We've got the go-ahead for a small sailing catamaran that flies on hydrofoils and steers itself. It's for our student research group, and we need one boat this year. First it gets towed down the tank by a light line from the carriage, then it sails on the lake. In the tank it should be up on its foils by 2.6 m/s with the keels at least 80 mm clear of the water. It has to hold its own height, heel and course. The tank cameras follow stick-on reflective balls of 19 and 12.5 mm, and need to read the boat's attitude and rudder angle.

Keep it within 1.2 m long, 1.3 m wide and 1.8 m high, foils and everything on the mast included, and under 3.2 kg before payload. It must take 0.2 kg of extra instruments and run 1.5 hours on a 7.4 V pack, which is what our chargers do. It has to come apart with hand tools for the car, with no piece over 1.5 m. We'll bring the sails, a low one and a tall one, each on its own luff rope, and an 8 mm boom that reaches 340 mm from the mast. The sail should swing at least 70 degrees each way and be worked in up to 6 m/s of wind. Someone on the bank must be able to take over by radio even if the controller hangs. The boat will bake to 40 °C on the shore and then go into water at 12 °C.

Between our workshop and the usual suppliers we can get castings, turned and milled parts, gears, folded and welded sheet, moulded rubber and plastics, formed plastic sheet, joinery, laser cutting, printing in powder or resin, and circuit boards. Nobody here laminates composites, so don't count on that. I'd like the students towing it this season, so buy in whatever you can.

# The design

**What the boat has to carry**

I budget 2.5 kg. One main foil may carry the whole boat for a moment, so each is sized for 25 N. The pieces add up to nearer 2.9 kg by estimate, or 30 N with payload, so I check that too. The mast pushes down with up to 110 N from stay tension, the rig's weight and heel.

The hulls are 1,000 mm long and 480 mm apart. In 6 m/s of wind a tall sail of about 0.19 m² pulls some 6 N, 0.7 m above the foils: 4 N·m, against 30 N × 0.24 m = 7 N·m of righting moment with the hulls in the water.

**Choosing the layout**

| Choice | Taken | Alternative, and why it loses |
|---|---|---|
| Foils | V shape, tips through the surface | Submerged T foils keep their lift as the boat rises, so height hangs on the control loop alone |
| Joining the hulls | One flat sandwich platform | Two 14 mm tubes survive (11.6 N·m / 97 mm³ = 120 MPa on one), but winch, steering and payload would each need a bracket |
| Steering drive | Rack and pinion | An 80 mm servo arm gives the travel, but 0.35 N·m / 80 mm is 4.4 N at stall; an 8.5 mm pinion gives 41 N, or 36 after losses |
| Sail drive | Geared sleeve on a fixed mast | A sheet only pulls, and needs wind to let the boom out |
| Foil material | Aluminium | Printed nylon yields near 48 MPa; the root sees 60 to 95 |

**Foils that find their own height**

Each foil falls outboard at 48°, turns on a 65 mm radius and rises at 52°. It reaches 196 mm below the keel. With the keels 100 mm up, about 220 mm of its span, seen from above, is wet. At 2.6 m/s, 15 N needs a lift coefficient of 15 / (3,380 Pa × 0.0071 m²) = 0.63. If the boat rises, wet span and lift fall.

The section is 32 mm in chord and 4.8 mm thick at the root. At the fairing, 25 N × 124 mm = 3.1 N·m on about 53 mm³ gives 60 MPa, against 240 for 6061-T6; 30 N at the middle of the wet span, 168 mm out, gives 95.

**Raking each foil under way**

Each foil hangs in a cassette that swings through 11° on a 4 mm pin just above the deck, inside a trunk open to the water. No moving seal is needed, and the trunk's ends are the stops. Two PTFE strips at the keel take the roll.

At full lean the lift acts 60 mm ahead of the pin: 1.5 N·m. The strips carry 31 N; at a friction of 0.15 and 124 mm that adds 0.6. The servo stalls at 2 N·m and should run at about a third of that, so it can't drive the pin directly. A 28 mm arm in a slot 110 mm from the pin gives 3.9:1 and 2.6 N·m rated. With 30 N on one foil the need is 2.5, and with that load at the middle of the wet span about 2.7, just over the rating. The friction is a guess: it must be measured, and a stronger servo fitted unless the need then falls below 2.6.

**Steering two rudders together**

A tie bar links two slotted tillers, 78 mm from their stocks. Stops at 36° put its travel at 78 × tan 36° = 56.7 mm each way, or 2.1 pinion turns from stop to stop, of the servo's 2.5. A stalled blade at 2.6 m/s sees about 22 N, 6 mm behind its stock, so both need 0.26 N·m. The rated 13 N on the bar gives 1.0.

That 22 N bends the 6.35 mm stock by 2.6 N·m at the lower bush: 103 MPa, against some 500 for 7075-T6. Small wings on the rudders carry part of the weight aft. Two opposed screws trim each blade's rake.

**Turning the sail**

A winch servo under the platform drives the mast sleeve at 3:1. With the boat at rest, the tall sail needs about 6 N × 0.13 m = 0.8 N·m. Flying upwind at 2.6 m/s in 6 m/s of wind, it feels about 8 m/s and needs 1.4. A servo that stalls at 1.2 N·m would be rated for only 1.2 at the sleeve, so this one stalls at 2: a third of that, times 3, gives 2.0, or about 1.8 after losses.

Its full torque would put 294 N on one tooth of the acetal sail wheel, or 85 MPa against some 65. Its own torque limit is therefore set to 1.2 N·m, which leaves 51 MPa. At 40 °C acetal bears nearer 55, so that still holds, with little to spare. Even without that limit it draws no more than 2.5 A, and its plug bears 3. Holding the 1.4 N·m takes up to 0.6 A, or 5 W.

The boom socket is cocked up 4°, so the boom clears the steering pinion by about 6 mm as drawn. But 0.3 mm of play over the gooseneck's 13 mm lets it drop 7.5 mm there, so that fit must be tightened. The tow eye sits on the stay collar.

**A platform stiff enough for the mast**

Two 0.8 mm plywood skins lie on an 8 mm core. Half the thrust, 55 N × 210 mm, bends the centreline by 11.6 N·m, or about 9 MPa in the skins, of some 30. The foam is solid from the mast step to the fore pads and has 26 mm cells elsewhere. A plywood beam on edge, just ahead of the step, stiffens it further; the sag under the mast has still to be worked out.

**Hulls without laminates**

Both hulls use the same two half shells, so two forming patterns serve all four. The 0.9 mm ABS is thin, so plywood bulkheads, ribs and stringers back it, with a foam shelf in the bow. Printed keel pieces lap the seam.

A hull of about 6.5 litres at 40 °C loses 6.5 × 28/313 = 0.6 litres of air volume in 12 °C water. A membrane on the transom lets that back in, so the sides don't stay sucked inward.

**Materials and processes**

| Pieces | Material | Process |
|---|---|---|
| Hull shells | ABS | Vacuum formed, routed |
| Decks | ABS | Laser cut |
| Frames, bulkheads, skins, pads | Plywood | Laser cut, some drilled |
| Platform and bow filling, gaskets | Foam | Laser cut |
| Trunks, cassettes, bays, hatches, keel pieces, tillers, rack | PA12 | Powder printed; bearing and pin seats reamed |
| Steering guide and pinion | Resin | Resin printed |
| Foils, rudder blades | 6061-T6 | Milled |
| Rake levers; stocks | 7075-T6 | Laser cut and reamed; turned |
| Bushes, sail wheel | Acetal | Turned; wheel hobbed |
| Winch pinion | Brass | Turned, broached, hobbed |
| Pivot pins, slot sleeves | Stainless steel 316 | Turned |
| Slide strips | PTFE | Sawn |
| Mast, tie bar | 6061-T6 tube | Sawn; mast drilled |

For one boat these need no moulds beyond the two forming patterns. Printing asks for room for glue and for reamed seats wherever a pin or bush must fit.

**Power, leads and taking over by radio**

The battery sits in the port hull and the controller in the starboard one, each in a gasketed bay. The 2,300 mAh pack holds 17 Wh, which allows 11 W on average. Servos, height sensor, the wind vane's encoder, radio and satellite receiver are bought. Leads from outside the bays plug into sealed sockets in the hatches; the supply parts at a plug under the platform.

The board decodes the radio's mode channel in its own logic. If the controller's heartbeat stops, the radio gets the servos.

**Building and servicing**

The platform is bonded first. Each hull is built on its deck frame, then closed with shells and deck. The foil goes up through its trunk, and lever and pins lock it. Eight M4 screws join the hulls to the platform; rudders, steering servo, sail gears and mast follow. Mast and hulls come off with the bays shut.

**Check against the brief**

The model that follows still has the old aft stays. Their change below holds up its release, because the tall sail falls short of the brief without it.

- Size: met; just over 1.0 m long of 1.2, 1.15 m wide of 1.3, 1.62 m high of 1.8.
- Mass under 3.2 kg: about 2.9 kg estimated; to be weighed.
- Payload: met for strength; 2 N on a platform sized for 110 N. It has no mount of its own and is taped down behind the mast, beside a marker; flying with it is to be tested.
- Taking apart: met; the longest piece is the mast with its vane, 1.32 m of 1.5.
- Boom and sails: met; an 8.2 mm socket for the boom, and eyes for the tack and for either sail's head.
- Flying by 2.6 m/s, 80 mm clear: to be tested.
- Holding height, heel and course: to be tested.
- Run time of 1.5 h: to be tested.
- Sail swing of 70°: met with the low sail, at 80°, once the gooseneck's fit is tightened. Missed with the tall one, which the aft stays limit to 35°. Their lower ends must move forward along the hulls until that sail clears them at 70°; the new fixings, stay tension and mast thrust have to be worked out, and the low sail may lose some of its 80°.
- Wind of 6 m/s: met for the winch's torque. Flying upwind, the tall sail asks 1.4 N·m of about 1.8 rated, and the low sail, about 0.055 m², about 0.4. The tall sail then pulls some 11 N and heels the boat by 7.5 N·m, more than the 7 that the hulls give in the water. The foils reach farther out and can give 30 N × 0.4 m = 12; whether they hold the boat so is to be tested. How the sail is eased if it drops off them needs working out first.
- Radio takeover: provided; to be tested.
- Heat and cold water: to be tested.
- Camera markers: provided; four of 19 mm on platform and deck, three of 12.5 mm on a tiller. Whether the cameras see them all past the payload is to be tested.
- One boat this year: not shown; the processes suit it, but lead times and building hours must be added up.

The thin deck is most at risk at the hatch corners, so each foil gets a proof load before towing. Water can pass under a socket's nut as far as the seal below the hatch, so the bays get a leak test. With both hulls flooded, the pieces displace about 3.1 litres against 3.1 kg: no real margin, so the hulls need more foam. The servos hold their angles without brakes, so a dead battery frees the foils. That stays open until a low-voltage landing or a return spring is designed.

design.py (build123d, millimetres) builds the pieces and their assembly, and ends with product, the parts list, where each made piece names the folder of its shop programs. Its other words: bodies: what moves as one, the first standing still; joins: how the copies of a body hold; joints: a tree, each at 0 in the pose drawn; stops: copies that meet at the end of a range; loops: pins that close a linkage; couples: gears, screws, belts and cables; cables: drawn only; order: each copy with the way it comes from, and how far; show: about six seconds of the product at work; yearly: how many are made in a year; spec: the ratings, loads, sizes and flows of such a product; drives: what moves each axis; tools: tool points with their payload; tolerances: datums, sizes and fits that matter, by piece. Part 1 of 3:

FILE: design.py
"""Autonomous foiling catamaran in towing-tank trim. x to port, y aft from the forefoot, z up. Copy 1 of a pair is starboard."""
import functools
import math

from build123d import *


# ---------------------------------------------------------------- hulls
SIDES = (-1, 1)
HULL_X, HULL_LENGTH, SHEER = 240, 1000, 317
WALL, DECK_T = 0.9, 0.8
DECK = SHEER + DECK_T
GLUE_LINE, KEEL_SEAM = 0.1, 0.15
INSIDE = WALL + GLUE_LINE
LINES_TOP, LINES_LAP = 322, 5  # the hull's surface runs on past the sheer and the centre plane
# keel y, keel z, top y, half breadth, fullness, tumblehome
STATIONS = [(-12, 221, 34, -3, 3.6, 0), (-5, 220, 41, 2, 3.6, 5), (8, 219, 53, 5.5, 3.4, 8), (36, 216, 79, 10, 2.8, 12), (85, 212, 118, 16, 2.3, 11),
            (150, 208, 172, 24, 2.2, 4), (230, 203, 240, 33, 2.2, 1), (330, 199, 330, 41, 2.3, 0), (450, 196, 450, 47, 2.4, 0),
            (580, 197, 580, 48, 2.5, 0), (720, 203, 720, 46, 2.5, 0), (860, 212, 860, 41, 2.5, 0), (1010, 225, 1010, 33, 2.5, 0)]
LEVELS = (0.002, 0.012, 0.035, 0.075, 0.14, 0.23, 0.35, 0.5, 0.64, 0.76, 0.86, 0.94, 0.998)
PAD, PAD_WALL, PAD_BOSS = (80, 50, 12), 5, 12
PAD_AT = {"fore": (230, 352), "aft": (236, 861)}
PAD_BOLTS, PAD_INSERT = (-22, 22), (6.5, 10)
EYE_OFFSET, EYE_SHANK, EYE_RING, EYE_NECK = {"fore": 6, "aft": -11}, 12, 3.5, 3.5
HARD_POINT, HARD_POINT_HOLE = (60, 16, 12), (PAD_INSERT[0] + GLUE_LINE, 8.5)
PLY, FRAME_T, FRAME_RAIL = 2, 2, 6
FRAME_WINDOWS = [(140, 336), (366, 428), (518, 580), (778, 845), (875, 936), (960, 992)]
FRAME_Z = SHEER - FRAME_T
BULKHEAD_Y = {"Fore bulkhead": PAD_AT["fore"][1] - HARD_POINT[1] / 2 - PLY, "Mid bulkhead": 510, "Fore rib": 624, "Aft rib": 738,
              "Aft bulkhead": PAD_AT["aft"][1] - HARD_POINT[1] / 2 - PLY}
RIB_W, BULKHEAD_BEAM, HORN, STRINGER_Z = 7, 12, 4, 272
KEELSON_W, KEELSON_T, KEELSON_WEB, KEELSON_H, SADDLE = 12, 1, 1.2, 7, (5, 3, 5)  # saddle: its floor over the keel, depth and length
STEM_END, STEM_LAP, SHOE_START = 115, 12, 860
STEM_BACK = [(STEM_END, 312), (57, 306), (43, 297), (32, 278), (25, 254), (24, 238), (36, 229), (STEM_END, 217)]  # y, z
STEM_FRONT = [(78, SHEER), (57, 314), (44, 310), (35, 302), (27, 290), (14, 261), (8, 240), (9, 230), (15, 225), (28, 222), (56, 219), (STEM_END, 213.5)]  # y, z
BOW_FOAM_Y, BOW_FOAM_T, BOW_FOAM_HOLES = 70, 6, [(175, 24), (215, 32), (260, 40), (311, 48)]  # holes: y, diameter
DRAIN_D, DRAIN_Z, BUNG_D = 6, 235, 6.8
LIMBER_D, LIMBER_AT = 6, (8, 4)  # beside the keelson: off the centre plane, over the keel
BREATHER_D, BREATHER_HOLE, BREATHER_Z, MEMBRANE_T = 21.5, 12.5, 298, 0.3  # on the transom

# ---------------------------------------------------------------- bays
BAY_Y, BAY_DEPTH, BAY_WALL = 709, 46, 1
HATCH, LID, LID_T, GASKET_T, GASKET_SQUEEZE = (55, 110), (75, 130), 1.5, 3, 1  # closed-cell foam, squeezed by a third
LID_LIP, STANDOFF_D = (1.5, 7), 5.5
LID_HOLE = 3.6  # ISO 273 coarse for M3, in hatch, deck and frame: it takes up the scatter of the printed hole patterns
LID_SCREWS = [(x, y) for x in (-32.5, 32.5) for y in (-52, 0, 52)]
BAY_FLOOR = FRAME_Z - BAY_DEPTH
LID_Z = DECK + GASKET_T - GASKET_SQUEEZE + LID_T
# sealed M8 sockets in the hatches, and the supply's two potted feed-throughs: hull, x, y
OUTLETS = {"starboard rake": (-1, -4, -44), "port rake": (-1, 14, -29), "winch": (-1, 14, -13), "steering": (-1, 14, 38),
           "height": (-1, 14, 3), "vane": (-1, 14, 19), "supply": (-1, 14, -45), "battery": (1, -14, -24)}
OUTLET_H, OUTLET_REAR, OUTLET_NUT = 7, (2, 2.5), 2  # thread over the hatch; flange and potting under it
ELBOW_FOOT, ELBOW_AXIS, ELBOW_TAIL, ELBOW_TURN = 3, 15, 20, 45  # the angled plugs
SWITCH_AT, FUSE_AT = (0, 36), (0, -5)
SEAL_T, SEAL_FITTED = 1, 0.8  # rubber at the sockets
SWITCH_D, SWITCH_FLANGE, SWITCH_THREAD, SWITCH_L, SWITCH_TAG = 19, (22, 2), 12, 22, (3.5, 6)  # M19 x 1 push button; its tags: off the axis, length
SWITCH_SEAT, SWITCH_NUT, SWITCH_SEAL = (28, 4), (22, 3), (1.5, 1.15)  # the hatch under the nut; the sealing washer, free and fitted
SEAL_Z, OUTLET_FLANGE = LID_Z + SWITCH_SEAL[1], -LID_T - SEAL_FITTED
BAY_BREATHER_D, BAY_BREATHER_HOLE, BAY_BREATHER_AT = 10.2, 5, (-14, 15)
PACK_PLUG_AT, PACK_PLUG = (11.5, 28), (10.2, 20, 5.2)  # mated XT30 pair: it lies loose on a pad on the pack, and comes out on its leads to be parted with both hands
PLUG_PAD_Y, PLUG_PAD_L = 33, 32
LOOP_Z = (307, 294)  # the two runs of a service loop
RADIO_AT, RADIO, GNSS_AT, GNSS = (-14, -8), (16, 28, 7), (-11, 36), (22, 22, 8)
BOARD, BOARD_POST = (50, 96, 1.6), 4
BOARD_HOLES = [(x, y) for y in (-44, 44) for x in (-21, 21)]
BOARD_Z = BAY_FLOOR + BOARD_POST
XH_PITCH, PLUG_H = 2.5, 10
SOCKETS = {"J2": (19, 10, 3), "J3": (19, -29, 3), "J4": (19, -16, 3), "J5": (19, -3, 3), "J7": (-19, -16.5, 4), "J8": (-19, 1, 6), "J9": (-19, 23.5, 7)}  # x, y, pins
POWER_SOCKET, VH_PITCH, VH_HOLE = (6, -39), 3.96, 1.7
VANE_SOCKET, PH_PITCH, PH_WIDTH, PH_RIM, PH_H = (-19, -30), 2, 4.5, 6, 8  # J6 is a JST PH, so the 3.3 V lead and the servos' XH leads don't swap
BATTERY, BATTERY_PAD_T, PAD_SQUEEZE = (34, 104, 17), 2, 0.5
BATTERY_Z = BAY_FLOOR + BATTERY_PAD_T - PAD_SQUEEZE
PACK_PLUG_Z = BATTERY_Z + BATTERY[2] + BATTERY_PAD_T
STRAP_Y, STRAP, STRAP_BRIDGE, STRAP_TUNNEL = 10, (12, 1), (30, 1.2), (41, 14, 2.8)
RIBBON_Y, RIBBON, RIBBON_LOOP = -12, (10, 0.3), 16

# ---------------------------------------------------------------- platform
SKIN_T, CORE_T, CORE_RIM = 0.8, 8, 3.5
PLATFORM_Z = DECK + PAD[2]
PLATFORM_TOP = PLATFORM_Z + CORE_T + 2 * SKIN_T
PLATFORM_EDGE = [(265, 327, 4), (265, 388, 10), (165, 452, 60), (80, 565, 100), (150, 722, 200), (258, 838, 10), (272, 842, 4), (272, 886, 4)]  # x, y, radius
FORE_WINDOW = [(-170, 368, 8), (170, 368, 8), (0, 465, 150)]
AFT_WINDOW = [(125, 836, 10), (-125, 836, 10), (0, 650, 30)]
STEP_BLOCK_D, SCREW_BLOCK = 40, 14  # solid plywood round the mast socket and the screws
CELL, CELL_WEB, AFT_CELLS, FORE_CELLS = 26, 4, (9, 11), 5  # the foam is solid from the mast step to the fore pads, and lightened elsewhere
MAST_BEAM, MAST_BEAM_Y, MAST_BEAM_END = (344, 4, 16), 445, (100, 4)  # span, thickness, depth; each end's taper and depth
MAST_THRUST = 110  # newtons: fore stays lashed to 30 N, the rig's weight, and heel in flight
DOUBLER, DOUBLER_T = [(168, 331, 2), (261, 331, 2), (261, 386, 4), (168, 444, 4)], 0.8
MARKER_D, SMALL_MARKER_D = 19, 12.5
MARKERS = [(-160, 336), (-4, 336), (-13, 617)]
DECK_MARKER, MARKER_POST = (272, 632), 9
SONAR_Y, SONAR = 585, (22, 14)
WINCH_MOUNT = (60, 28)
SUPPLY_PLUG, SUPPLY_PLUG_Y = (66, 17, 12), 473
CROSS_RUN_Y, SIDE_RUN_Y, DECK_RUN_X, CLIP_W = 453, 464, 198, 8.6  # where the leads are clipped
PLATFORM_CLIPS, DECK_CLIPS = [(-100, CROSS_RUN_Y), (0, CROSS_RUN_Y), (100, CROSS_RUN_Y), (-115, SIDE_RUN_Y)], (530, 595)
STEERING_CLIP, MAST_PLUG_AT, MAST_PLUG = (-120, 850), (-58, 490), (9, 34)

# ---------------------------------------------------------------- main foils
PIVOT_Y, PIVOT_Z, PIN_D, PIN_SEAT = 462, 330, 4, 3.98  # ground h6 bar, pressed into the cassette in a hole of the undersize reamer
LEAN, RAKE_RANGE = 8, (-9, 2)
FOIL_SECTION = (32, 0.15, 0.03)
FOIL_ROOT, OUTER_SECTION = 48, (FOIL_SECTION[0], 0.11, FOIL_SECTION[2])  # the shaft thins from the fairing to the knee
FOIL_FALL, FOIL_RISE, FOIL_BEND, FOIL_SHAFT, FOIL_TIP = 48, 52, 65, 227, 132
TIP_TAPER, TIP_CHORD = 55, 12
FOIL_LIFT = 25  # newtons: one foil carries the whole boat
FAIRING_AT = (14, -153)
FAIRING = [(-26, 19, 5), (-15, 28, 11), (0, 31, 13), (13, 27, 11), (24, 19, 5)]  # along the foil, half chord, half thickness
TANG, TANG_HOLES, TANG_HEAD, TANG_NUT = 18, (-7, 10), -7, 4.5
CASSETTE, CASSETTE_HEAD, KEEL_GAP = (14, 36), 7, 136
CASSETTE_ROOM, CASSETTE_WALLS, CASSETTE_DRAIN = (-116, -14), (1.8, 1.5), 6  # a closed box, which bows 0.4 under the foil's lift
TRUNK_PLAY, HEAD_PLAY, TRUNK_OVERRUN, TRUNK_WALL, LUG_T, LUG_R = 1, 0.3, 0.6, 1.2, 6, 8
SLIDE, SLIDE_AT, SLIDE_PLAY = (2, 56, 6), (452, 206), 0.15  # PTFE strips at the keel take the foil's rolling moment
SLIDE_X = CASSETTE[0] / 2 + SLIDE_PLAY
LUG_X = CASSETTE[0] / 2 + HEAD_PLAY + LUG_T
TRUNK_TOP, TRUNK_SHOE, KEEL_SLOT = (436, 486), (406, 496), (418, 485)
BUSH_D, BUSH_L, BUSH_PLAY, FLANGE_D, FLANGE_T = 10, 6, 0.1, 12.5, 1.5
BUSH_PRESS = 0.08  # in reamed seats; clips or hubs keep each bush in
CLIP_X, CLIP_GROOVE, CLIP_WIDTH, PIN_L = LUG_X + FLANGE_T + 0.1, 3.2, 0.7, 35
LEVER_T, LEVER_W, LEVER_ARM, LEVER_SLOT, LEVER_SLOT_W = 3.04, 10, 110, 9.5, 5.2
LEVER_PIN_D, LEVER_PIN_SEAT, LEVER_PIN_Y = 3, 2.98, 13  # an ISO 2338 m6 pin ahead of the pivot, pressed in likewise; the lever's pivot hole is H7
LEVER_PIN_GRIP = 2.99  # the lever grips that pin too, and keeps it in when warm, wet nylon lets go
FORK_RELIEF = 0.4  # under the lever, which the two pins alone locate
SLEEVE_D, SLEEVE_L, SLOT_W = 5, 3.9, 5.3
SERVO, SERVO_SHAFT, SERVO_TAB, SERVO_HOLES = (20, 40, 27), 10, (54, 8, 2.5), (10, 48)
SERVO_SCREWS = [(x * SERVO_HOLES[0] / 2, SERVO[1] / 2 - SERVO_SHAFT + y * SERVO_HOLES[1] / 2) for y in SIDES for x in SIDES]
TAB_UNDER = SERVO_TAB[1] + SERVO_TAB[2]
SPLINE, MICRO_SPLINE = (25, 5.9, 5.4), (20, 4.8, 4.3)  # 25T and 20T servo splines
SERVO_COLLAR, SPLINE_L, ARM, ARM_TOP = 2.5, 4, 28, 7.5
RAKE_SERVO_X, RAKE_SERVO_Y = ARM_TOP + 2, PIVOT_Y + LEVER_ARM + ARM
BRACKET_AT = (-RAKE_SERVO_X - TAB_UNDER, RAKE_SERVO_Y + SERVO[1] / 2 - SERVO_SHAFT)
BRACKET_PEGS, PEG_D = [(-5, -20), (-5, 20)], 4

# ---------------------------------------------------------------- rudders and steering
STOCK_Y, HELM = 948, 36  # the stops; the controller steers to 35 degrees
STOCK_D, STOCK_SEAT = 6.35, 6.38  # 1/4 inch bar in a hole of the oversize reamer
TUBE_D, TUBE_WALL, TUBE_Z = 12.7, 1.5, (226, 354)
SHOE_FOOT, SHOE_COLLAR, SHOE_SOCKET = 215, (24, 28), (16.5, 10)
END_FLOAT = 0.2
KNUCKLE_D, KNUCKLE_L, KNUCKLE_FLATS, KNUCKLE_SLOT, KNUCKLE_BORE = 14, 29, 10, 3.55, 9
KNUCKLE_Z = SHOE_FOOT - FLANGE_T - END_FLOAT
CLAMP_DROP, SLOT_FLOOR, GRUB_DROP = 24, 6, 4.5
TONGUE, TONGUE_RELIEF, TONGUE_POCKET = (3.4, 11), 1.3, (7.6, 11.8, 1.65)  # length, top; the pocket's corner radius
TRIM_D, TRIM_PITCH, TRIM_L, TRIM_Z = 2, 0.4, 6, 9  # two opposed screws on the tongue set and lock the rudder's rake
SPLAY, RUDDER_RAKE = 6, (-2, 3)
BLADE_SECTION = (30, 0.14, 0)
BLADE_FOOT, BLADE_TANG, BLADE_SHOULDER = -179, 3.5, -8
WING = [(0, 35, 0), (20, 34, 0.3), (38, 30, 1.2), (52, 23, 3), (60, 13, 6)]  # span, chord, sweep
WING_THICKNESS, WING_CAMBER, WING_INCIDENCE = 0.11, 0.03, 1  # each wing lifts 2 N at 2.3 m/s
WING_SOCKET, WING_SCREWS, WING_POD = 10, (-2, 7), 7.4
BAR_Y, BAR_Z, BAR_D, BAR_WALL, BAR_L = 870, 362, 7.938, 0.7, 460
TILLER_ARM = STOCK_Y - BAR_Y
BAR_TRAVEL = TILLER_ARM * math.tan(math.radians(HELM))
BAR_END_H = 8
TILLER_Z, TILLER_T, TILLER_HUB = BAR_Z + BAR_END_H / 2 + 0.4, 3, 18
HUB_Z = TUBE_Z[1] + FLANGE_T + END_FLOAT
STOCK_Z = (KNUCKLE_Z - KNUCKLE_BORE, TILLER_Z + TILLER_T - 0.5)
STOCK_FLAT, STOCK_FLAT_L, STOCK_FLAT_Z = 2.6, 4, KNUCKLE_BORE - GRUB_DROP  # for the knuckle's set screw
TILLER_PIN_D, TILLER_PIN_SEAT, TILLER_PIN_Z = 3, 2.98, 362  # an ISO 2338 pin, pressed through hub and stock in holes of the undersize reamer
TILLER_MARKERS, TILLER_SPARE = (0, 34, 64), 1.5  # the slot runs on past the stops
PINION_X, PINION_Z, PINION_Y, PINION_L, PINION_TEETH, RACK_MODULE = 14, 378, 878, 46, 17, 1
RACK_GAPS, RACK_W, RACK_BACKLASH = 39, 12, 0.15
RACK_L = RACK_GAPS * math.pi * RACK_MODULE
GUIDE, GUIDE_SCREWS, GUIDE_SCREW_Y = (40, 31), (-12, 12), BAR_Y + 9
GUIDE_UPRIGHT = (22, 7.5)
STOP_POST, STOP_LUG, STOP_TOP = (9, 6.5), (3.5, 5), 5.5  # a lug at each end of the rack meets a post on the guide
GUIDE_NUT_Z, MICRO_NUT_Y = 2.5, 3  # the resin that the nuts bear on
MICRO, MICRO_SHAFT, MICRO_TAB, MICRO_HOLES = (12, 23, 24), 5.5, (32, 5, 2), 28  # micro servo
MICRO_Y = PINION_Y + 3
MICRO_SCREWS = [MICRO[1] / 2 - MICRO_SHAFT + s * MICRO_HOLES / 2 for s in SIDES]

# ---------------------------------------------------------------- mast and sail drive
MAST_Y, MAST_D, MAST_WALL = 507, 14.287, 0.7
MAST_L = 1250
SOCKET_D, SOCKET_BORE, SOCKET_DEPTH, SOCKET_FLANGE, SOCKET_FLOOR, HEEL_BOLT = 18, 14.5, 40, (27, 1.5), 2, 10
SOCKET_TOP = PLATFORM_TOP + SOCKET_FLANGE[1]
MAST_Z = SOCKET_TOP - SOCKET_DEPTH
SAIL_MODULE, WHEEL_TEETH, WINCH_TEETH, SAIL_BACKLASH, SAIL_SWING = 0.8, 51, 17, 0.15, 80
WINCH_Y = MAST_Y + SAIL_MODULE * (WHEEL_TEETH + WINCH_TEETH) / 2
WINCH_Z, WINCH_MIDDLE = PLATFORM_Z + SERVO_TAB[1], (SERVO[1] / 2 - SERVO_SHAFT, WINCH_Y)
WHEEL_Z, WHEEL_FACE, WINCH_FACE, WINCH_RECESS = SOCKET_TOP + 0.1, 10.5, 11.2, (7.5, 3.7)
WHEEL_L, WHEEL_HUB, WHEEL_BORE, WHEEL_SLOT = 40, 19, 14.5, 5
COVER_H, COVER_R, COVER_WALL, COVER_EAR, COVER_SCREWS = 14, (23.5, 18), 1.5, 2.5, (-28, 50)
GOOSENECK_H, GOOSENECK_D, GOOSENECK_L, GOOSENECK_BOSS, BOOM_D = 13, 25, 48, 14, 8
BOOM_RISE, BOOM_DEPTH = 4, 30  # cocked up, a boom that reaches 340 from the mast swings over the steering gear and inside the aft stays
# Boom and sail are unshipped for towing. A sail is set flying on its own luff rope, from the gooseneck's eye, so it needs no sleeve or track.
# The low sail's head hangs 40 under the hounds' eye, and its leech clears the aft stays by 20 over the whole swing.
# For a tall sail on the masthead's eye, the winch's end points are set to 35 degrees, 5 inside those stays.
LUFF_Y, TOW_EYE_Y, RIG_EYE = 23, -14, (8, 3, 4)  # the eyes: outside, hole, thickness
GOOSENECK_Z = WHEEL_Z + WHEEL_L - GOOSENECK_H
HOUNDS_Z, HOUNDS_H, HOUNDS_D, HOUNDS_LUG, HOUNDS_CLAMP, HOUNDS_SCREW_Z = 777, 18, 20, 4, 13, 2
HOUNDS_CHEEK, HOUNDS_NUT = 5, 3
STAY_HOLES = {"fore": (15, -5), "aft": (15, 5)}
HEAD_Z, HEAD_H, HEAD_D, CRANE_Z = MAST_Z + MAST_L, 28, 16, 5
ENCODER, ENCODER_SHAFT = (12, 16), (3, 12)
VANE_TAIL, VANE_NOSE, VANE_SPINE, WEIGHT = 90, 34, 5, (6, 16, 3, 8)
MAST_CABLE_D, LEAD_D, WIRE_D, CORE_D = 2.5, 2, 2.2, 1.3
MAST_TIES = [(1450, 20), (1300, 20), (1150, 20), (1000, 20), (875, 20), (835, 10), (720, -70), (655, 40), (530, -90), (485, -90)]  # height, bearing from ahead
TAPED, TAPE = (4, 5, 8, 9), (10, 0.4)  # these are wraps of tape: width, thickness

M2_CLEAR, M3_CLEAR, M4_CLEAR, M3_INSERT, PILOT_29, PILOT_22, PILOT_WOOD = 2.2, 3.2, 4.5, 4, 2.3, 1.7, 2
M2_POCKET, M3_POCKET = (4.1, 1.8), (5.7, 2.7)  # for ISO 4032 nuts: across flats, height
BOND_FIT, WASHER_T = 0.25, 0.5  # play of a printed spigot that is bonded; ISO 7089 M3
X, Y, Z = Vector(1, 0, 0), Vector(0, 1, 0), Vector(0, 0, 1)
CUT, KEEP = Mode.SUBTRACT, Mode.INTERSECT


# ================================================================ features that many pieces share

def slab(x0, x1, y0, y1, z0, z1, mode=Mode.ADD):
    with Locations((x0, y0, z0)):
        Box(x1 - x0, y1 - y0, z1 - z0, align=Align.MIN, mode=mode)


def boss(d, start, way, length, mode=Mode.ADD):
    with Locations(Plane(start, z_dir=way)):
        Cylinder(d / 2, length, align=(Align.CENTER, Align.CENTER, Align.MIN), mode=mode)


def bore(d, start, way, length):
    boss(d, start, way, length, CUT)


def drilled(d, start, way, depth):
    """A blind hole that ends in the drill's point."""
    bore(d, start, way, depth)
    with Locations(Plane(Vector(start) + Vector(way) * depth, z_dir=way)):
        Cone(d / 2, 0, 0.3 * d, align=(Align.CENTER, Align.CENTER, Align.MIN), mode=CUT)


def lead_in(d, start, way, size=0.4):
    with Locations(Plane(start, z_dir=way)):
        Cone(d / 2 + size, d / 2 - size, 2 * size, align=(Align.CENTER, Align.CENTER, Align.MIN), mode=CUT)


def turned(profile):
    """Revolves (radius, z) points about Z."""
    with BuildSketch(Plane.XZ) as half:
        Polygon(*profile, align=None)
    revolve(half.sketch, Axis.Z)


def rounded_outline(corners):
    """A polygon of (x, y, radius) corners."""
    with BuildSketch() as shape:
        Polygon(*[c[:2] for c in corners], align=None)
        for x, y, radius in corners:
            fillet(shape.vertices().sort_by_distance((x, y, 0))[0], radius)
    face = shape.sketch.face()
    return face if face.normal_at().Z > 0 else -face


def polar(radius, degrees):
    return radius * math.cos(math.radians(degrees)), radius * math.sin(math.radians(degrees))


def serration(spline, play=0.0):
    teeth, tip, root = spline
    return [polar(((root if k % 2 else tip) + play) / 2, 180 * k / teeth) for k in range(2 * teeth)]


def splined(spline, z, length, play=0.0, mode=Mode.ADD):
    with BuildSketch(Plane.XY.offset(z)) as teeth:
        Polygon(*serration(spline, play), align=None)
    extrude(teeth.sketch, length, mode=mode)


def gear_face(module, teeth, backlash):
    """20 degree involute teeth, the first one on +X."""
    pitch = module * teeth / 2
    base, tip, root = pitch * math.cos(math.radians(20)), pitch + module, pitch - 1.25 * module
    roll = lambda r: math.degrees(math.tan(a := math.acos(min(base / r, 1))) - a)
    half = lambda r: 90 / teeth - math.degrees(backlash / 2 / pitch) + roll(pitch) - roll(r)
    low, step, edges = max(base, root), 360 / teeth, []
    flank = (low, (low + tip) / 2, tip)
    for k in range(teeth):
        at = lambda r, s: polar(r, k * step + s * half(r))
        edges += [Edge.make_three_point_arc(*[at(r, s) for r in flank]) for s in SIDES]
        edges += [Edge.make_line(at(root, s), at(low, s)) for s in SIDES if root < base]
        edges.append(Edge.make_three_point_arc(at(tip, -1), polar(tip, k * step), at(tip, 1)))
        edges.append(Edge.make_three_point_arc(at(root, 1), polar(root, (k + 0.5) * step), polar(root, (k + 1) * step - half(root))))
    return Face(Wire(edges))


def aerofoil(chord, thickness, camber, grow=0.0):
    """NACA four-digit points (thickness, chordwise) with a blunt trailing edge; the origin lies at the thickest place."""
    stations = [(1 - math.cos(math.pi * k / 14)) / 2 for k in range(15)]
    half = lambda u: 5 * thickness * chord * (0.2969 * u ** 0.5 - 0.126 * u - 0.3516 * u ** 2 + 0.2843 * u ** 3 - 0.1015 * u ** 4) + 0.35 * u ** 2 + grow * min(1, 8 * u ** 0.5)
    point = lambda u, s: (4 * camber * chord * (u * (1 - u) - 0.21) + s * half(u), (u - 0.3) * chord + grow * (2 * u - 1))
    return [point(u, 1) for u in stations[::-1]] + [point(u, -1) for u in stations[1:]]


def aerofoil_face(section, grow=0.0):
    skin = Edge.make_spline([Vector(p) for p in aerofoil(*section, grow)])
    return Face(Wire([skin, Edge.make_line(skin @ 1, skin @ 0)]))


def mirrored(part):
    with BuildPart() as other:
        add(part)
        mirror(about=Plane.YZ, mode=Mode.REPLACE)
    return other.part


# ================================================================ hull

def station_points(row, inset):
    keel_y, keel_z, top_y, breadth, full, tumble = row
    plane = Plane((0, keel_y, keel_z), x_dir=X, z_dir=(0, keel_z - LINES_TOP, top_y - keel_y))
    height = math.hypot(top_y - keel_y, LINES_TOP - keel_z)
    spot = lambda v: Vector((breadth + LINES_LAP) * (1 - (1 - v) ** full) ** (1 / full) - LINES_LAP - tumble * v ** 8, v * height)
    ways = [(spot(v + 0.001) - spot(v - 0.001)).normalized() for v in LEVELS]
    return [plane.from_local_coords(spot(v) + Vector(-way.Y, way.X) * inset) for v, way in zip(LEVELS, ways)]


def faired(points):
    return Face.make_surface_from_array_of_points(points, tol=0.02, min_deg=3, max_deg=3)


@functools.cache
def half_body(inset=0.0):
    """All that lies inboard of the port surface of a hull, moved in by inset."""
    return Solid.extrude(faired([station_points(row, inset) for row in STATIONS]), -X * 110)


def half_section(corners, inset):
    """The part of a flat window that lies within the port half of a hull."""
    return Face(Wire.make_polygon(corners)).intersect(half_body(inset)).faces().sort_by(SortBy.AREA)[-1]


def waterline(z, y0, y1, inset):
    return half_section([(0, y0, z), (60, y0, z), (60, y1, z), (0, y1, z)], inset)


def cross_section(y, top):
    return half_section([(0, y, 180), (60, y, 180), (60, y, top), (0, y, top)], INSIDE)


def keel_openings():
    with BuildSketch() as openings:
        with Locations((0, sum(KEEL_SLOT) / 2)):
            RectangleRounded(CASSETTE[0] + 2, KEEL_SLOT[1] - KEEL_SLOT[0], 2)
        with Locations((0, STOCK_Y)):
            Circle(TUBE_D / 2 + GLUE_LINE)
    return openings.sketch


@functools.cache
def make_port_shell():
    with BuildPart() as shell:
        add(half_body())
        slab(KEEL_SEAM / 2, 60, -20, HULL_LENGTH, 180, SHEER - GLUE_LINE, KEEP)
        add(half_body(WALL), mode=CUT)
        extrude(keel_openings(), 240, dir=Z, mode=CUT)
    return shell.part


def make_starboard_shell():
    return mirrored(make_port_shell())


def deck_openings(bolt_d):
    """For the port hull; deck and frame are turned over for starboard."""
    with BuildSketch() as openings:
        with Locations((0, sum(TRUNK_TOP) / 2)):
            RectangleRounded(2 * LUG_X + 0.4, TRUNK_TOP[1] - TRUNK_TOP[0] + 0.4, 2.2)
        with Locations((0, STOCK_Y)):
            Circle(TUBE_D / 2 + GLUE_LINE)
        with Locations((0, BAY_Y)):
            RectangleRounded(*HATCH, 5)
            with Locations(*LID_SCREWS):
                Circle(LID_HOLE / 2)
        with Locations(*[(x - HULL_X, y) for x, y in beam_bolts() if x > 0]):
            Circle(bolt_d / 2)
        with Locations(BRACKET_AT), Locations(*BRACKET_PEGS):
            Circle((PEG_D + BOND_FIT) / 2)
    return openings.sketch


def make_deck():
    with BuildPart() as deck:
        extrude(waterline(SHEER, 0, HULL_LENGTH, 0), DECK_T, dir=Z)
        mirror(about=Plane.YZ)
        extrude(deck_openings(M4_CLEAR), DECK + 1, dir=Z, mode=CUT)
    return deck.part


@functools.cache
def bulkhead_section(name):
    """The port half, taken at the narrower face and laid on the fore one."""
    aft = 0 if name == "Fore bulkhead" else PLY
    return Pos(0, -aft, 0) * cross_section(BULKHEAD_Y[name] + aft, SHEER)


def breadth(name, z):
    y = BULKHEAD_Y[name]
    return round(bulkhead_section(name).intersect(Edge.make_line((0, y, z), (60, y, z))).edges()[0].length, 1)


def keel(y):
    (y0, z0, *_), (y1, z1, *_) = next((a, b) for a, b in zip(STATIONS, STATIONS[1:]) if y <= b[0])
    return round(z0 + (z1 - z0) * (y - y0) / (y1 - y0))


def make_deck_frame():
    """The hull's skeleton is built on it: the horns of bulkheads and ribs stand in its notches."""
    with BuildPart() as frame:
        extrude(waterline(SHEER, STEM_END - STEM_LAP, HULL_LENGTH - PLY, INSIDE), FRAME_T, dir=-Z)
        for y0, y1 in FRAME_WINDOWS:
            extrude(waterline(SHEER, y0, y1, WALL + FRAME_RAIL), FRAME_T, dir=-Z, mode=CUT)
        for name, y in BULKHEAD_Y.items():
            slab(breadth(name, FRAME_Z) - HORN - GLUE_LINE, 60, y - GLUE_LINE, y + PLY + GLUE_LINE, FRAME_Z, SHEER, CUT)
        mirror(about=Plane.YZ)
        extrude(deck_openings(HARD_POINT_HOLE[0]), DECK, dir=Z, mode=CUT)
    return frame.part


def make_bulkhead(name):
    """A ring, notched for keelson and stringers; the ribs are open at the top and pass round the bay.
    From stem to transom the hull is one room, which breathes there and drains through the limber holes to the bung."""
    y = BULKHEAD_Y[name]
    seat = keel(y) + SADDLE[0]
    with BuildPart() as bulkhead:
        extrude(bulkhead_section(name), PLY, dir=Y)
        slab(0, breadth(name, FRAME_Z) - HORN, y, y + PLY, FRAME_Z, SHEER, CUT)
        slab(0, LIMBER_AT[0], y, y + PLY, 180, seat, CUT)
        slab(breadth(name, STRINGER_Z) - RIB_W / 2, 60, y, y + PLY, STRINGER_Z - PLY / 2 - GLUE_LINE, STRINGER_Z + PLY / 2 + GLUE_LINE, CUT)
        low, high = seat + RIB_W, SHEER if "rib" in name else FRAME_Z - BULKHEAD_BEAM
        extrude(half_section([(0, y, low), (60, y, low), (60, y, high), (0, y, high)], INSIDE + RIB_W), PLY, dir=Y, mode=CUT)
        bore(LIMBER_D, (LIMBER_AT[0], y, keel(y) + LIMBER_AT[1]), Y, PLY)
        mirror(about=Plane.YZ)
    return bulkhead.part


def make_stringer():
    """Halved over each bulkhead and rib; it backs the flat of the topside, where the boat is gripped."""
    edge = waterline(STRINGER_Z - PLY / 2, min(BULKHEAD_Y.values()), max(BULKHEAD_Y.values()) + PLY, INSIDE)
    with BuildPart() as stringer:
        extrude(edge, PLY, dir=Z)
        extrude(Pos(-RIB_W, 0, 0) * edge, PLY, dir=Z, mode=CUT)
        for name, y in BULKHEAD_Y.items():
            slab(0, breadth(name, STRINGER_Z) - RIB_W / 2, y - GLUE_LINE, y + PLY + GLUE_LINE, STRINGER_Z - PLY, STRINGER_Z + PLY, CUT)
    return stringer.part


def keel_strap(y0, y1):
    """The port half of a T that laps the keel seam, with a saddle for each bulkhead; its underside is still to be faired."""
    spine = [y0, *(row[0] for row in STATIONS if y0 < row[0] < y1), y1]
    with BuildPart() as strap:
        slab(0, KEELSON_W / 2, y0, y1, 180, 240)
        add(half_body(INSIDE + KEELSON_T), mode=CUT)
        with BuildSketch(Plane.YZ):
            Polygon((y1, 180), *[(y, keel(y) + KEELSON_H) for y in spine[::-1]], (y0, 180), align=None)
        extrude(amount=KEELSON_WEB / 2, dir=X)
        for y in (y for y in BULKHEAD_Y.values() if y0 < y < y1):
            seat, middle = keel(y) + SADDLE[0], y + PLY / 2
            slab(0, KEELSON_W / 2, middle - SADDLE[2] / 2, middle + SADDLE[2] / 2, 180, seat + SADDLE[1])
            slab(0, KEELSON_W / 2, y - GLUE_LINE, y + PLY + GLUE_LINE, seat, 240, CUT)
    return strap.part


def make_keelson(y0, y1):
    with BuildPart() as keelson:
        add(keel_strap(y0, y1))
        add(half_body(INSIDE), mode=KEEP)
        mirror(about=Plane.YZ)
    return keelson.part


def make_stem():
    """Fills the stem and the forefoot, so that both shells and the foredeck are bonded over a lap.
    Its front is a land about 2 wide."""
    with BuildPart() as stem:
        with BuildSketch(Plane.YZ):
            Polygon(*STEM_FRONT, *STEM_BACK[::-1], (STEM_END, SHEER), align=None)
        extrude(amount=20, dir=X)
        slab(0, 20, STEM_END - STEM_LAP, STEM_END, FRAME_Z, SHEER, CUT)  # rebate for the deck frame
        add(half_body(INSIDE), mode=KEEP)
        mirror(about=Plane.YZ)
    return stem.part


def make_stern_shoe():
    """Bonded to both shells round their keel opening, which its spigot fills. It holds the lower bush, and the rudder tube is bonded in its socket."""
    foot, floor = (0, STOCK_Y, SHOE_FOOT), (0, STOCK_Y, TUBE_Z[0])
    with BuildPart() as shoe:
        add(keel_strap(SHOE_START, HULL_LENGTH - PLY))
        slab(0, SHOE_COLLAR[0] / 2, STOCK_Y - SHOE_COLLAR[1] / 2, STOCK_Y + SHOE_COLLAR[1] / 2, 180, TUBE_Z[0])
        add(half_body(INSIDE), mode=KEEP)
        mirror(about=Plane.YZ)
        boss(TUBE_D, foot, Z, TUBE_Z[0] - SHOE_FOOT)
        boss(SHOE_SOCKET[0], floor, Z, SHOE_SOCKET[1])
        bore(TUBE_D + BOND_FIT, floor, Z, SHOE_SOCKET[1])
        lead_in(TUBE_D + BOND_FIT, Vector(floor) + Z * SHOE_SOCKET[1], -Z)
        bore(BUSH_D, foot, Z, TUBE_Z[0] - SHOE_FOOT)
        lead_in(BUSH_D, foot, Z, 0.3)
    return shoe.part


def make_hard_point(holes=True):
    """Under the deck frame and against a bulkhead. Its holes are blind, so the beam screws let no water in."""
    with BuildPart() as block:
        with BuildSketch():
            RectangleRounded(*HARD_POINT[:2], 2)
        extrude(amount=-HARD_POINT[2])
        for x in PAD_BOLTS if holes else []:
            drilled(HARD_POINT_HOLE[0], (x, 0, 0), -Z, HARD_POINT_HOLE[1])
    return block.part


def make_transom():
    with BuildPart() as transom:
        extrude(cross_section(HULL_LENGTH, SHEER), PLY, dir=-Y)
        mirror(about=Plane.YZ)
        bore(DRAIN_D, (0, HULL_LENGTH, DRAIN_Z), -Y, PLY)
        bore(BREATHER_HOLE, (0, HULL_LENGTH, BREATHER_Z), -Y, PLY)
    return transom.part


def make_bow_foam():
    """A shelf across the bow in line with the stringers, bonded to both shells, whose span it halves. Air and water pass its holes."""
    with BuildPart() as foam:
        extrude(waterline(STRINGER_Z - BOW_FOAM_T / 2, BOW_FOAM_Y, BULKHEAD_Y["Fore bulkhead"], INSIDE), BOW_FOAM_T, dir=Z)
        mirror(about=Plane.YZ)
        for y, d in BOW_FOAM_HOLES:
            bore(d, (0, y, STRINGER_Z - BOW_FOAM_T / 2), Z, BOW_FOAM_T)
    return foam.part


def trunk_room(grow, top):
    """Side view of the room that the cassette sweeps; its end walls are the rake stops."""
    def edge(side, lean, z):
        angle = math.radians(lean)
        return PIVOT_Y + side * (CASSETTE[1] / 2 + grow) / math.cos(angle) - (PIVOT_Z - z) * math.tan(angle), z
    least, most = (LEAN + r for r in RAKE_RANGE)
    with BuildSketch(Plane.YZ) as room:
        Polygon(edge(-1, most, 190), edge(1, least, 190), edge(1, least, top), edge(-1, most, top), align=None)
    return room.sketch


def make_trunk():
    inner, back = CASSETTE[0] / 2 + TRUNK_PLAY, SLIDE_X + SLIDE[0]
    with BuildPart() as trunk:
        extrude(trunk_room(TRUNK_OVERRUN + TRUNK_WALL, FRAME_Z), inner + TRUNK_WALL, both=True)
        slab(-16, 16, *TRUNK_SHOE, 190, 203)
        slab(-30, 30, PIVOT_Y - 11, PIVOT_Y - 9.5, 190, 228)
        with Locations((0, *SLIDE_AT)):
            Box(2 * back + 3, SLIDE[1] + 3, SLIDE[2] + 4)
        add(half_body(INSIDE), mode=KEEP)
        add(half_body(INSIDE).mirror(Plane.YZ), mode=KEEP)
        slab(-LUG_X - 5, LUG_X + 5, TRUNK_TOP[0] - 5, TRUNK_TOP[1] + 5, FRAME_Z - TRUNK_WALL, FRAME_Z)
        with BuildSketch(Plane.XY.offset(FRAME_Z)):
            with Locations((0, sum(TRUNK_TOP) / 2)):
                RectangleRounded(2 * LUG_X, TRUNK_TOP[1] - TRUNK_TOP[0], 2)
        extrude(amount=DECK - FRAME_Z)
        slab(-LUG_X, LUG_X, PIVOT_Y - LUG_R, PIVOT_Y + LUG_R, DECK, PIVOT_Z)
        boss(2 * LUG_R, (-LUG_X, PIVOT_Y, PIVOT_Z), X, 2 * LUG_X)
        extrude(trunk_room(TRUNK_OVERRUN, FRAME_Z), inner, both=True, mode=CUT)
        extrude(trunk_room(TRUNK_OVERRUN, PIVOT_Z + LUG_R + 1), LUG_X - LUG_T, both=True, mode=CUT)
        with Locations((0, *SLIDE_AT)):
            Box(2 * back, SLIDE[1] + 0.3, SLIDE[2] + 0.3, mode=CUT)
        bore(BUSH_D, (-LUG_X, PIVOT_Y, PIVOT_Z), X, 2 * LUG_X)
        for s in SIDES:
            lead_in(BUSH_D, (s * LUG_X, PIVOT_Y, PIVOT_Z), -s * X)
    return trunk.part


def make_slide_strip():
    """Lies in a pocket of the trunk, where the cassette shuts it in."""
    with BuildPart() as strip:
        Box(*SLIDE)
    return strip.part


def eye_seat(which):
    """Where the stay's eye goes into a port pad, and the way out."""
    return (Vector(EYE_OFFSET[which], -PAD[1] / 2, 0), -Y) if which == "fore" else (Vector(PAD[0] / 2, EYE_OFFSET[which], 0), X)


def make_pad(which, holes=True):
    seat, out = eye_seat(which)
    with BuildPart() as pad:
        with BuildSketch(mode=Mode.PRIVATE) as window:
            RectangleRounded(PAD[0] - 2 * PAD_WALL, PAD[1] - 2 * PAD_WALL, 3)
            for x in PAD_BOLTS:  # each boss hangs on a narrow web, which leaves a spanner room at the eye's nut
                SlotCenterPoint((math.copysign(PAD[0] / 2, x), 0), (x, 0), PAD_WALL, mode=CUT)
                with Locations((x, 0)):
                    Circle(PAD_BOSS / 2, mode=CUT)
        with BuildSketch():
            RectangleRounded(*PAD[:2], 3)
            add(window.sketch, mode=CUT)
        extrude(amount=PAD[2] / 2, both=True)
        if holes:
            with Locations(*[(x, 0) for x in PAD_BOLTS]):
                Hole(M4_CLEAR / 2)
            bore(M3_CLEAR, seat, -out, PAD_WALL)
    return pad.part


def make_bay():
    room = (HATCH[0] + 1, HATCH[1] + 1)
    with BuildPart() as bay:
        with BuildSketch(Plane.XY.offset(-BAY_WALL)):
            RectangleRounded(room[0] + 2 * BAY_WALL, room[1] + 2 * BAY_WALL, 6)
        extrude(amount=BAY_DEPTH + BAY_WALL)
        with BuildSketch(Plane.XY.offset(BAY_DEPTH)):
            RectangleRounded(LID[0], LID[1] - 6, 6)
        extrude(amount=-1.2)
        for x, y in LID_SCREWS:
            boss(8.6, (x, y, BAY_DEPTH), -Z, 8)
            bore(M3_INSERT, (x, y, BAY_DEPTH), -Z, 6.5)
        with BuildSketch():
            RectangleRounded(*room, 5)
        extrude(amount=BAY_DEPTH, mode=CUT)
        for y in (-room[1] / 2, BATTERY[1] / 2 + 0.3):  # end stops for the battery
            slab(-8, 8, y, y + (room[1] - BATTERY[1]) / 2 - 0.3, 0, BOARD_POST - 0.4)
        for x, y in BOARD_HOLES:
            boss(5.6, (x, y, BOARD_POST), -Z, BOARD_POST + 3)
            bore(PILOT_22, (x, y, BOARD_POST), -Z, BOARD_POST + 1.8)
        with Locations((0, STRAP_Y)):  # the battery's strap passes under a bridge
            under = (Align.CENTER, Align.CENTER, Align.MAX)
            Box(STRAP_TUNNEL[0] + 2 * BAY_WALL, STRAP_TUNNEL[1] + 2 * BAY_WALL, STRAP_TUNNEL[2] + BAY_WALL, align=under)
            Box(*STRAP_TUNNEL, align=under, mode=CUT)
            Box(STRAP_BRIDGE[0], STRAP_TUNNEL[1], STRAP_BRIDGE[1], align=under)
    return bay.part


def lid_outline(hole):
    with BuildSketch() as outline:
        RectangleRounded(*LID, 10)
        with Locations(*LID_SCREWS):
            Circle(hole / 2, mode=CUT)
    return outline.sketch


def make_hatch_gasket():
    with BuildPart() as gasket:
        with BuildSketch():
            add(lid_outline(STANDOFF_D + 0.4))
            RectangleRounded(*HATCH, 5, mode=CUT)
        extrude(amount=GASKET_T)
    return gasket.part


def hatch_blank(side):
    """The lip stiffens the lid and finds the opening; the stand-offs set the gasket's squeeze and only bear thrust."""
    with BuildPart() as lid:
        extrude(lid_outline(LID_HOLE), -LID_T)
        with BuildSketch(Plane.XY.offset(-LID_T)):
            lip = RectangleRounded(HATCH[0] - 0.6, HATCH[1] - 0.6, 5)
            RectangleRounded(lip.width - 2 * LID_LIP[0], lip.rectangle_height - 2 * LID_LIP[0], 5 - LID_LIP[0], mode=CUT)
        extrude(amount=-LID_LIP[1])
        with BuildSketch(Plane.XY.offset(-LID_T)):
            with Locations(*LID_SCREWS):
                Circle(STANDOFF_D / 2)
                Circle(LID_HOLE / 2, mode=CUT)
        extrude(amount=GASKET_SQUEEZE - GASKET_T)
        for s, x, y in OUTLETS.values():
            if s == side:
                bore(8.3, (x, y, 0), -Z, LID_T)  # M8 panel socket or feed-through
        bore(BAY_BREATHER_HOLE, (*BAY_BREATHER_AT, 0), -Z, LID_T)
    return lid.part


def make_control_hatch():
    return hatch_blank(-1)


def make_battery_hatch():
    with BuildPart() as lid:
        add(hatch_blank(1))
        boss(SWITCH_SEAT[0], (*SWITCH_AT, 0), -Z, SWITCH_SEAT[1])
        bore(SWITCH_D + 0.3, (*SWITCH_AT, 0), -Z, SWITCH_SEAT[1])  # 19 mm panel push button
    return lid.part


def make_battery_pad(length=BATTERY[1] - 2):
    with BuildPart() as pad:
        with BuildSketch():
            RectangleRounded(BATTERY[0] - 2, length, 3)
        extrude(amount=BATTERY_PAD_T)
    return pad.part


def make_board():
    with BuildPart() as board:
        with BuildSketch():
            Rectangle(*BOARD[:2])
            with Locations(*BOARD_HOLES):
                Circle(1.35, mode=CUT)
            with Locations(POWER_SOCKET), GridLocations(VH_PITCH, 0, 2, 1):
                Circle(VH_HOLE / 2, mode=CUT)
        extrude(amount=BOARD[2])
    return board.part


# ================================================================ platform

@functools.cache
def platform_faces():
    edge = PLATFORM_EDGE + [(-x, y, r) for x, y, r in PLATFORM_EDGE[::-1]]
    return rounded_outline(edge), rounded_outline(FORE_WINDOW), rounded_outline(AFT_WINDOW)


def beam_bolts():
    return [(s * (x + dx), y) for x, y in PAD_AT.values() for s in SIDES for dx in PAD_BOLTS]


def winch_screws():
    return [(y, WINCH_Y - x) for x, y in SERVO_SCREWS]

def platform_layer(layer):
    """Outline and openings of the "top" skin, the "core" or the "bottom" skin."""
    outline, *windows = platform_faces()
    with BuildSketch() as plan:
        add(outline)
        add(windows, mode=CUT)
        if layer == "core":
            add([core_pocket(), Rot(0, 180, 0) * core_pocket()], mode=CUT)
        with Locations((0, MAST_Y)):
            Circle(SOCKET_D / 2 + GLUE_LINE, mode=CUT)
        if layer == "top":
            with Locations((0, WINCH_Y)):
                Circle(5, mode=CUT)
        else:
            with Locations(WINCH_MIDDLE):
                Rectangle(*(size + 0.4 for size in (WINCH_MOUNT if layer == "core" else SERVO[1::-1])), mode=CUT)
    return plan.sketch


@functools.cache
def core_pocket(gap=0.0):
    """The port one of the two openings in the core's frame, drawn in by gap."""
    outline, *windows = platform_faces()
    rim, block = CORE_RIM + gap, SCREW_BLOCK + 2 * gap
    with BuildSketch() as pocket:
        add(Face(outline.outer_wire().offset_2d(-rim, Kind.INTERSECTION)))
        add([Face(w.outer_wire().offset_2d(rim)) for w in windows], mode=CUT)
        for x, y in PAD_AT.values():
            SlotCenterPoint((x + PAD[0], y), (x + PAD_BOLTS[0], y), block, mode=CUT)
        with Locations((0, MAST_Y)):
            Circle(STEP_BLOCK_D / 2 + gap, mode=CUT)
        SlotCenterPoint((0, MAST_Y + sum(COVER_SCREWS) / 2), (0, MAST_Y + COVER_SCREWS[1]), block, mode=CUT)
        with Locations((0, WINCH_Y)):
            Rectangle(WINCH_MOUNT[0] + 2 * (WINCH_MIDDLE[0] + rim), WINCH_MOUNT[1] + 2 * rim, mode=CUT)
        with Locations((0, GUIDE_SCREW_Y)):
            Rectangle(GUIDE[0] + 2 * gap, block, mode=CUT)
        with Locations((CORE_RIM / 2 + gap, 0)):
            Rectangle(2 * HULL_X, HULL_LENGTH, align=(Align.MAX, Align.MIN), mode=CUT)
    return pocket.faces().sort_by(SortBy.AREA)[-1]


def make_platform_foam():
    """Fills the core's frame and is bonded to both skins, which span no more than a cell. It is turned over for starboard."""
    pitch, inboard = CELL + CELL_WEB, CORE_RIM + CELL_WEB + CELL / 2
    with BuildPart() as foam:
        with BuildSketch(mode=Mode.PRIVATE) as cells:
            with Locations((inboard, PLATFORM_EDGE[-1][1] - inboard)), GridLocations(pitch, pitch, *AFT_CELLS, align=(Align.MIN, Align.MAX)):
                RectangleRounded(CELL, CELL, 2)
            with Locations((inboard, (PLATFORM_EDGE[0][1] + FORE_WINDOW[0][1]) / 2)), GridLocations(pitch, pitch, FORE_CELLS, 1, align=Align.MIN):
                RectangleRounded(CELL, CELL, 2)
            add(core_pocket(GLUE_LINE + CELL_WEB), mode=KEEP)
        with BuildSketch():
            add(core_pocket(GLUE_LINE))
            add([cell for cell in cells.faces() if cell.area > CELL ** 2 / 5], mode=CUT)
        extrude(amount=CORE_T / 2, both=True)
    return foam.part


def make_mast_beam():
    """Bonded on edge under the platform, from one fore arm to the other, where the mast's thrust bends it most."""
    (span, thick, deep), (taper, end) = MAST_BEAM, MAST_BEAM_END
    with BuildPart() as beam:
        with BuildSketch(Plane.XZ):
            Polygon((0, 0), (0, -deep), (span / 2 - taper, -deep), (span / 2, -end), (span / 2, 0), align=None)
            mirror(about=Plane.YZ)
        extrude(amount=thick / 2, both=True)
    return beam.part


def platform_holes(layer):
    """x, y and diameter; the screws of winch and cover pass a skin and bite in what lies behind it."""
    cover = [(0, MAST_Y + y) for y in COVER_SCREWS]
    places, d = {"top": (cover, M3_CLEAR), "core": (cover, PILOT_WOOD), "bottom": (winch_screws(), M3_CLEAR)}[layer]
    return [(*p, M4_CLEAR) for p in beam_bolts()] + [(x, GUIDE_SCREW_Y, M3_CLEAR) for x in GUIDE_SCREWS] + [(*p, d) for p in places]


def make_platform(layer, holes=True):
    with BuildPart() as sheet:
        extrude(platform_layer(layer), CORE_T if layer == "core" else SKIN_T, dir=Z)
        for x, y, d in platform_holes(layer) if holes else []:
            bore(d, (x, y, 0), Z, CORE_T)
    return sheet.part


def make_winch_mount():
    with BuildPart() as mount:
        with BuildSketch():
            with Locations(WINCH_MIDDLE):
                RectangleRounded(*WINCH_MOUNT, 2)
                Rectangle(SERVO[1] + 0.6, SERVO[0] + 0.6, mode=CUT)
            with Locations(*winch_screws()):
                Circle(PILOT_29 / 2, mode=CUT)
        extrude(amount=CORE_T)
    return mount.part


def make_doubler():
    with BuildPart() as doubler:
        extrude(rounded_outline(DOUBLER), DOUBLER_T / 2, both=True)
        for dx in PAD_BOLTS:
            bore(M4_CLEAR, (PAD_AT["fore"][0] + dx, PAD_AT["fore"][1], -1), Z, 2)
    return doubler.part


# ================================================================ main foils: the origin is the pivot, Z runs up the cassette

FOIL_WAY, FOIL_UP = Vector(polar(1, -FOIL_FALL)[0], 0, polar(1, -FOIL_FALL)[1]), Vector(polar(1, 90 - FOIL_FALL)[0], 0, polar(1, 90 - FOIL_FALL)[1])
TIP_WAY = Vector(polar(1, FOIL_RISE)[0], 0, polar(1, FOIL_RISE)[1])
FOIL_NOSE = 0.15 * FOIL_SECTION[0]  # the thickest place lies this far ahead of the fairing's middle


def on_foil(along, up=0.0, aft=-FOIL_NOSE):
    return Vector(FAIRING_AT[0], aft, FAIRING_AT[1]) + FOIL_WAY * along + FOIL_UP * up


def foil_plane(along, aft=-FOIL_NOSE):
    return Plane(on_foil(along, aft=aft), x_dir=FOIL_UP, z_dir=-FOIL_WAY)


def foil_path():
    knee = on_foil(FOIL_SHAFT - TANG)
    heel = knee + FOIL_UP * FOIL_BEND + TIP_WAY.cross(Y) * -FOIL_BEND
    return on_foil(-TANG), knee, heel, heel + TIP_WAY * FOIL_TIP


def tip_plane():
    return Plane(foil_path()[-1], x_dir=TIP_WAY, z_dir=TIP_WAY.cross(Y))


def tip_cut():
    """The swept leading edge of the tip: (along the tip from its end, chordwise)."""
    chord = FOIL_SECTION[0]
    return (-TIP_TAPER, -0.3 * chord - 0.5), (-TIP_TAPER / 3, -0.3 * chord + 10), (0.5, 0.7 * chord - TIP_CHORD + 0.5)


@functools.cache
def make_port_foil():
    knee = foil_path()[1]
    bend, turn = Axis(knee + FOIL_UP * FOIL_BEND, -Y), FOIL_FALL + FOIL_RISE
    thick, thin = foil_plane(FOIL_ROOT - TANG) * aerofoil_face(FOIL_SECTION), foil_plane(FOIL_SHAFT - TANG) * aerofoil_face(OUTER_SECTION)
    with BuildPart() as foil:
        extrude(thick, FOIL_ROOT, dir=-FOIL_WAY)
        loft([thick, thin], ruled=True)
        revolve(thin, bend, turn)
        extrude(thin.rotate(bend, turn), FOIL_TIP, dir=TIP_WAY)
        with BuildSketch(tip_plane()):
            with BuildLine():
                sweep_back = ThreePointArc(*tip_cut())
                Polyline(sweep_back @ 1, (0.5, -FOIL_SECTION[0]), (-TIP_TAPER, -FOIL_SECTION[0]), sweep_back @ 0)
            make_face()
        extrude(amount=5, both=True, mode=CUT)
        for along in TANG_HOLES:
            bore(M3_CLEAR, on_foil(along, -5), FOIL_UP, 10)
    return foil.part


def make_starboard_foil():
    return mirrored(make_port_foil())


@functools.cache
def make_port_cassette():
    thick, chord = CASSETTE
    dowel = Vector(0, *polar(LEVER_PIN_Y, 180 + LEAN))
    with BuildPart() as cassette:
        for along, half_chord, half_thick in FAIRING:
            with BuildSketch(foil_plane(along, 0)):
                Ellipse(half_thick, half_chord)
        loft()
        for rake in RAKE_RANGE:  # clear of the keel at both ends of the range
            with Locations(Rot(LEAN + rake, 0, 0)):
                Box(100, 200, 2 * KEEL_GAP, mode=CUT)
        with BuildSketch(Plane.YZ):
            with Locations((0, CASSETTE_HEAD)):
                RectangleRounded(chord, KEEL_GAP + CASSETTE_HEAD + 7, 5, align=(Align.CENTER, Align.MAX))
        extrude(amount=thick / 2, both=True)
        with BuildSketch(Plane.XZ):  # lead-in for the slide strips and the lugs
            Polygon((thick / 2 - 0.8, CASSETTE_HEAD), (thick / 2, CASSETTE_HEAD - 1.6), (thick / 2, CASSETTE_HEAD), align=None)
            mirror(about=Plane.YZ)
        extrude(amount=chord, both=True, mode=CUT)
        with BuildSketch(Plane.XY.offset(CASSETTE_ROOM[0])):
            RectangleRounded(thick - 2 * CASSETTE_WALLS[0], chord - 2 * CASSETTE_WALLS[1], 2)
        extrude(amount=CASSETTE_ROOM[1] - CASSETTE_ROOM[0], mode=CUT)
        for z in (CASSETTE_ROOM[0] + CASSETTE_DRAIN / 2 + 0.5, CASSETTE_ROOM[1] - CASSETTE_DRAIN):
            bore(CASSETTE_DRAIN, (0, -chord / 2, z), Y, chord)
        extrude(foil_plane(-TANG) * aerofoil_face(FOIL_SECTION, 0.15), 50, dir=FOIL_WAY, mode=CUT)
        for along in TANG_HOLES:
            bore(M3_CLEAR, on_foil(along, -20), FOIL_UP, 40)
            bore(6.2, on_foil(along, TANG_HEAD), -FOIL_UP, 15)
            with BuildSketch(Plane(on_foil(along, TANG_NUT), x_dir=Y, z_dir=FOIL_UP)):
                RegularPolygon(M3_POCKET[0] / 2, 6, major_radius=False)
            extrude(amount=15, mode=CUT)
        with Locations(Rot(LEAN, 0, 0)):
            with Locations((0, 0, -LEVER_W / 2 - FORK_RELIEF)):
                Box(LEVER_T + 0.2, 60, 30, align=(Align.CENTER, Align.CENTER, Align.MIN), mode=CUT)
        bore(PIN_SEAT, -X * thick / 2, X, thick)
        lead_in(PIN_SEAT, X * thick / 2, -X)
        bore(LEVER_PIN_SEAT, dowel - X * thick / 2, X, thick)
        lead_in(LEVER_PIN_SEAT, dowel + X * thick / 2, -X)
    return cassette.part


def make_starboard_cassette():
    return mirrored(make_port_cassette())


def make_lever(holes=True):
    with BuildPart() as lever:
        with BuildSketch(Plane.YZ):
            nose, tail = -LEVER_PIN_Y - 4, LEVER_ARM + LEVER_SLOT + 0.5
            SlotCenterPoint(((nose + tail) / 2, 0), (tail, 0), LEVER_W)
            with Locations((LEVER_ARM + LEVER_SLOT / 2, 0)):
                SlotCenterToCenter(LEVER_SLOT + 1, LEVER_SLOT_W, mode=CUT)
        extrude(amount=LEVER_T / 2, both=True)
        if holes:
            bore(PIN_D, -X * LEVER_T, X, 2 * LEVER_T)
            bore(LEVER_PIN_GRIP, (-LEVER_T, -LEVER_PIN_Y, 0), X, 2 * LEVER_T)
    return lever.part


def make_pivot_pin():
    r, groove, end = PIN_D / 2, CLIP_GROOVE / 2, PIN_L / 2
    half = [(r, CLIP_X), (groove, CLIP_X), (groove, CLIP_X + CLIP_WIDTH), (r, CLIP_X + CLIP_WIDTH), (r, end - 0.4), (r - 0.4, end), (0, end)]
    with BuildPart() as pin:
        turned([(a, -z) for a, z in half[::-1]] + half)
    return pin.part


def make_bush(shaft):
    r, inner = (BUSH_D + BUSH_PRESS) / 2, (shaft + BUSH_PLAY) / 2
    with BuildPart() as bush:
        turned([(inner, FLANGE_T), (inner, 0.3 - BUSH_L), (inner + 0.3, -BUSH_L), (r - 0.4, -BUSH_L), (r, 0.4 - BUSH_L), (r, 0), (FLANGE_D / 2, 0), (FLANGE_D / 2, FLANGE_T)])
    return bush.part


def make_slot_sleeve():
    with BuildPart() as sleeve:
        boss(SLEEVE_D, (0, 0, 0), Z, SLEEVE_L)
        bore(3.1, (0, 0, 0), Z, SLEEVE_L)
    return sleeve.part


def make_servo_bracket():
    """The origin lies on deck under the middle of the servo, in the plane of its tabs; the posts stand toward -X."""
    half, height = SERVO_TAB[0] / 2 + 1, PIVOT_Z - DECK
    with BuildPart() as bracket:
        slab(TAB_UNDER - SERVO[2], 6, -half, half, 0, height - SERVO[0] / 2 - 0.1)
        slab(-8, 0, -half, half, 0, height + SERVO[0] / 2 - 1)
        slab(-9, 1, -SERVO[1] / 2 - 0.3, SERVO[1] / 2 + 0.3, height - SERVO[0] / 2 - 0.1, 30, CUT)
        for up, y in SERVO_SCREWS:
            bore(PILOT_29, (0, y - SERVO[1] / 2 + SERVO_SHAFT, height + up), -X, 8)
        for x, y in BRACKET_PEGS:
            boss(PEG_D, (x, y, 0), -Z, DECK - FRAME_Z)
    return bracket.part


# ================================================================ rudders and steering

def make_rudder_tube():
    length = TUBE_Z[1] - TUBE_Z[0]
    with BuildPart() as tube:
        with BuildSketch():
            Circle(TUBE_D / 2)
            Circle(TUBE_D / 2 - TUBE_WALL, mode=CUT)
        extrude(amount=length)
        bore(BUSH_D, (0, 0, length), -Z, BUSH_L + 2)
        lead_in(BUSH_D, (0, 0, length), -Z, 0.3)
    return tube.part


def make_stock():
    with BuildPart() as stock:
        boss(STOCK_D, (0, 0, 0), Z, STOCK_Z[1] - STOCK_Z[0])
        chamfer(stock.edges().filter_by(GeomType.CIRCLE), 0.4)
        slab(-STOCK_D, STOCK_D, STOCK_FLAT, STOCK_D, STOCK_FLAT_Z - STOCK_FLAT_L / 2, STOCK_FLAT_Z + STOCK_FLAT_L / 2, CUT)
        bore(TILLER_PIN_SEAT, (-STOCK_D, 0, TILLER_PIN_Z - STOCK_Z[0]), X, 2 * STOCK_D)
    return stock.part


CLAMP = Pos(0, 0, -CLAMP_DROP) * Rot(0, -SPLAY, 0)  # the blade's pivot in a port knuckle
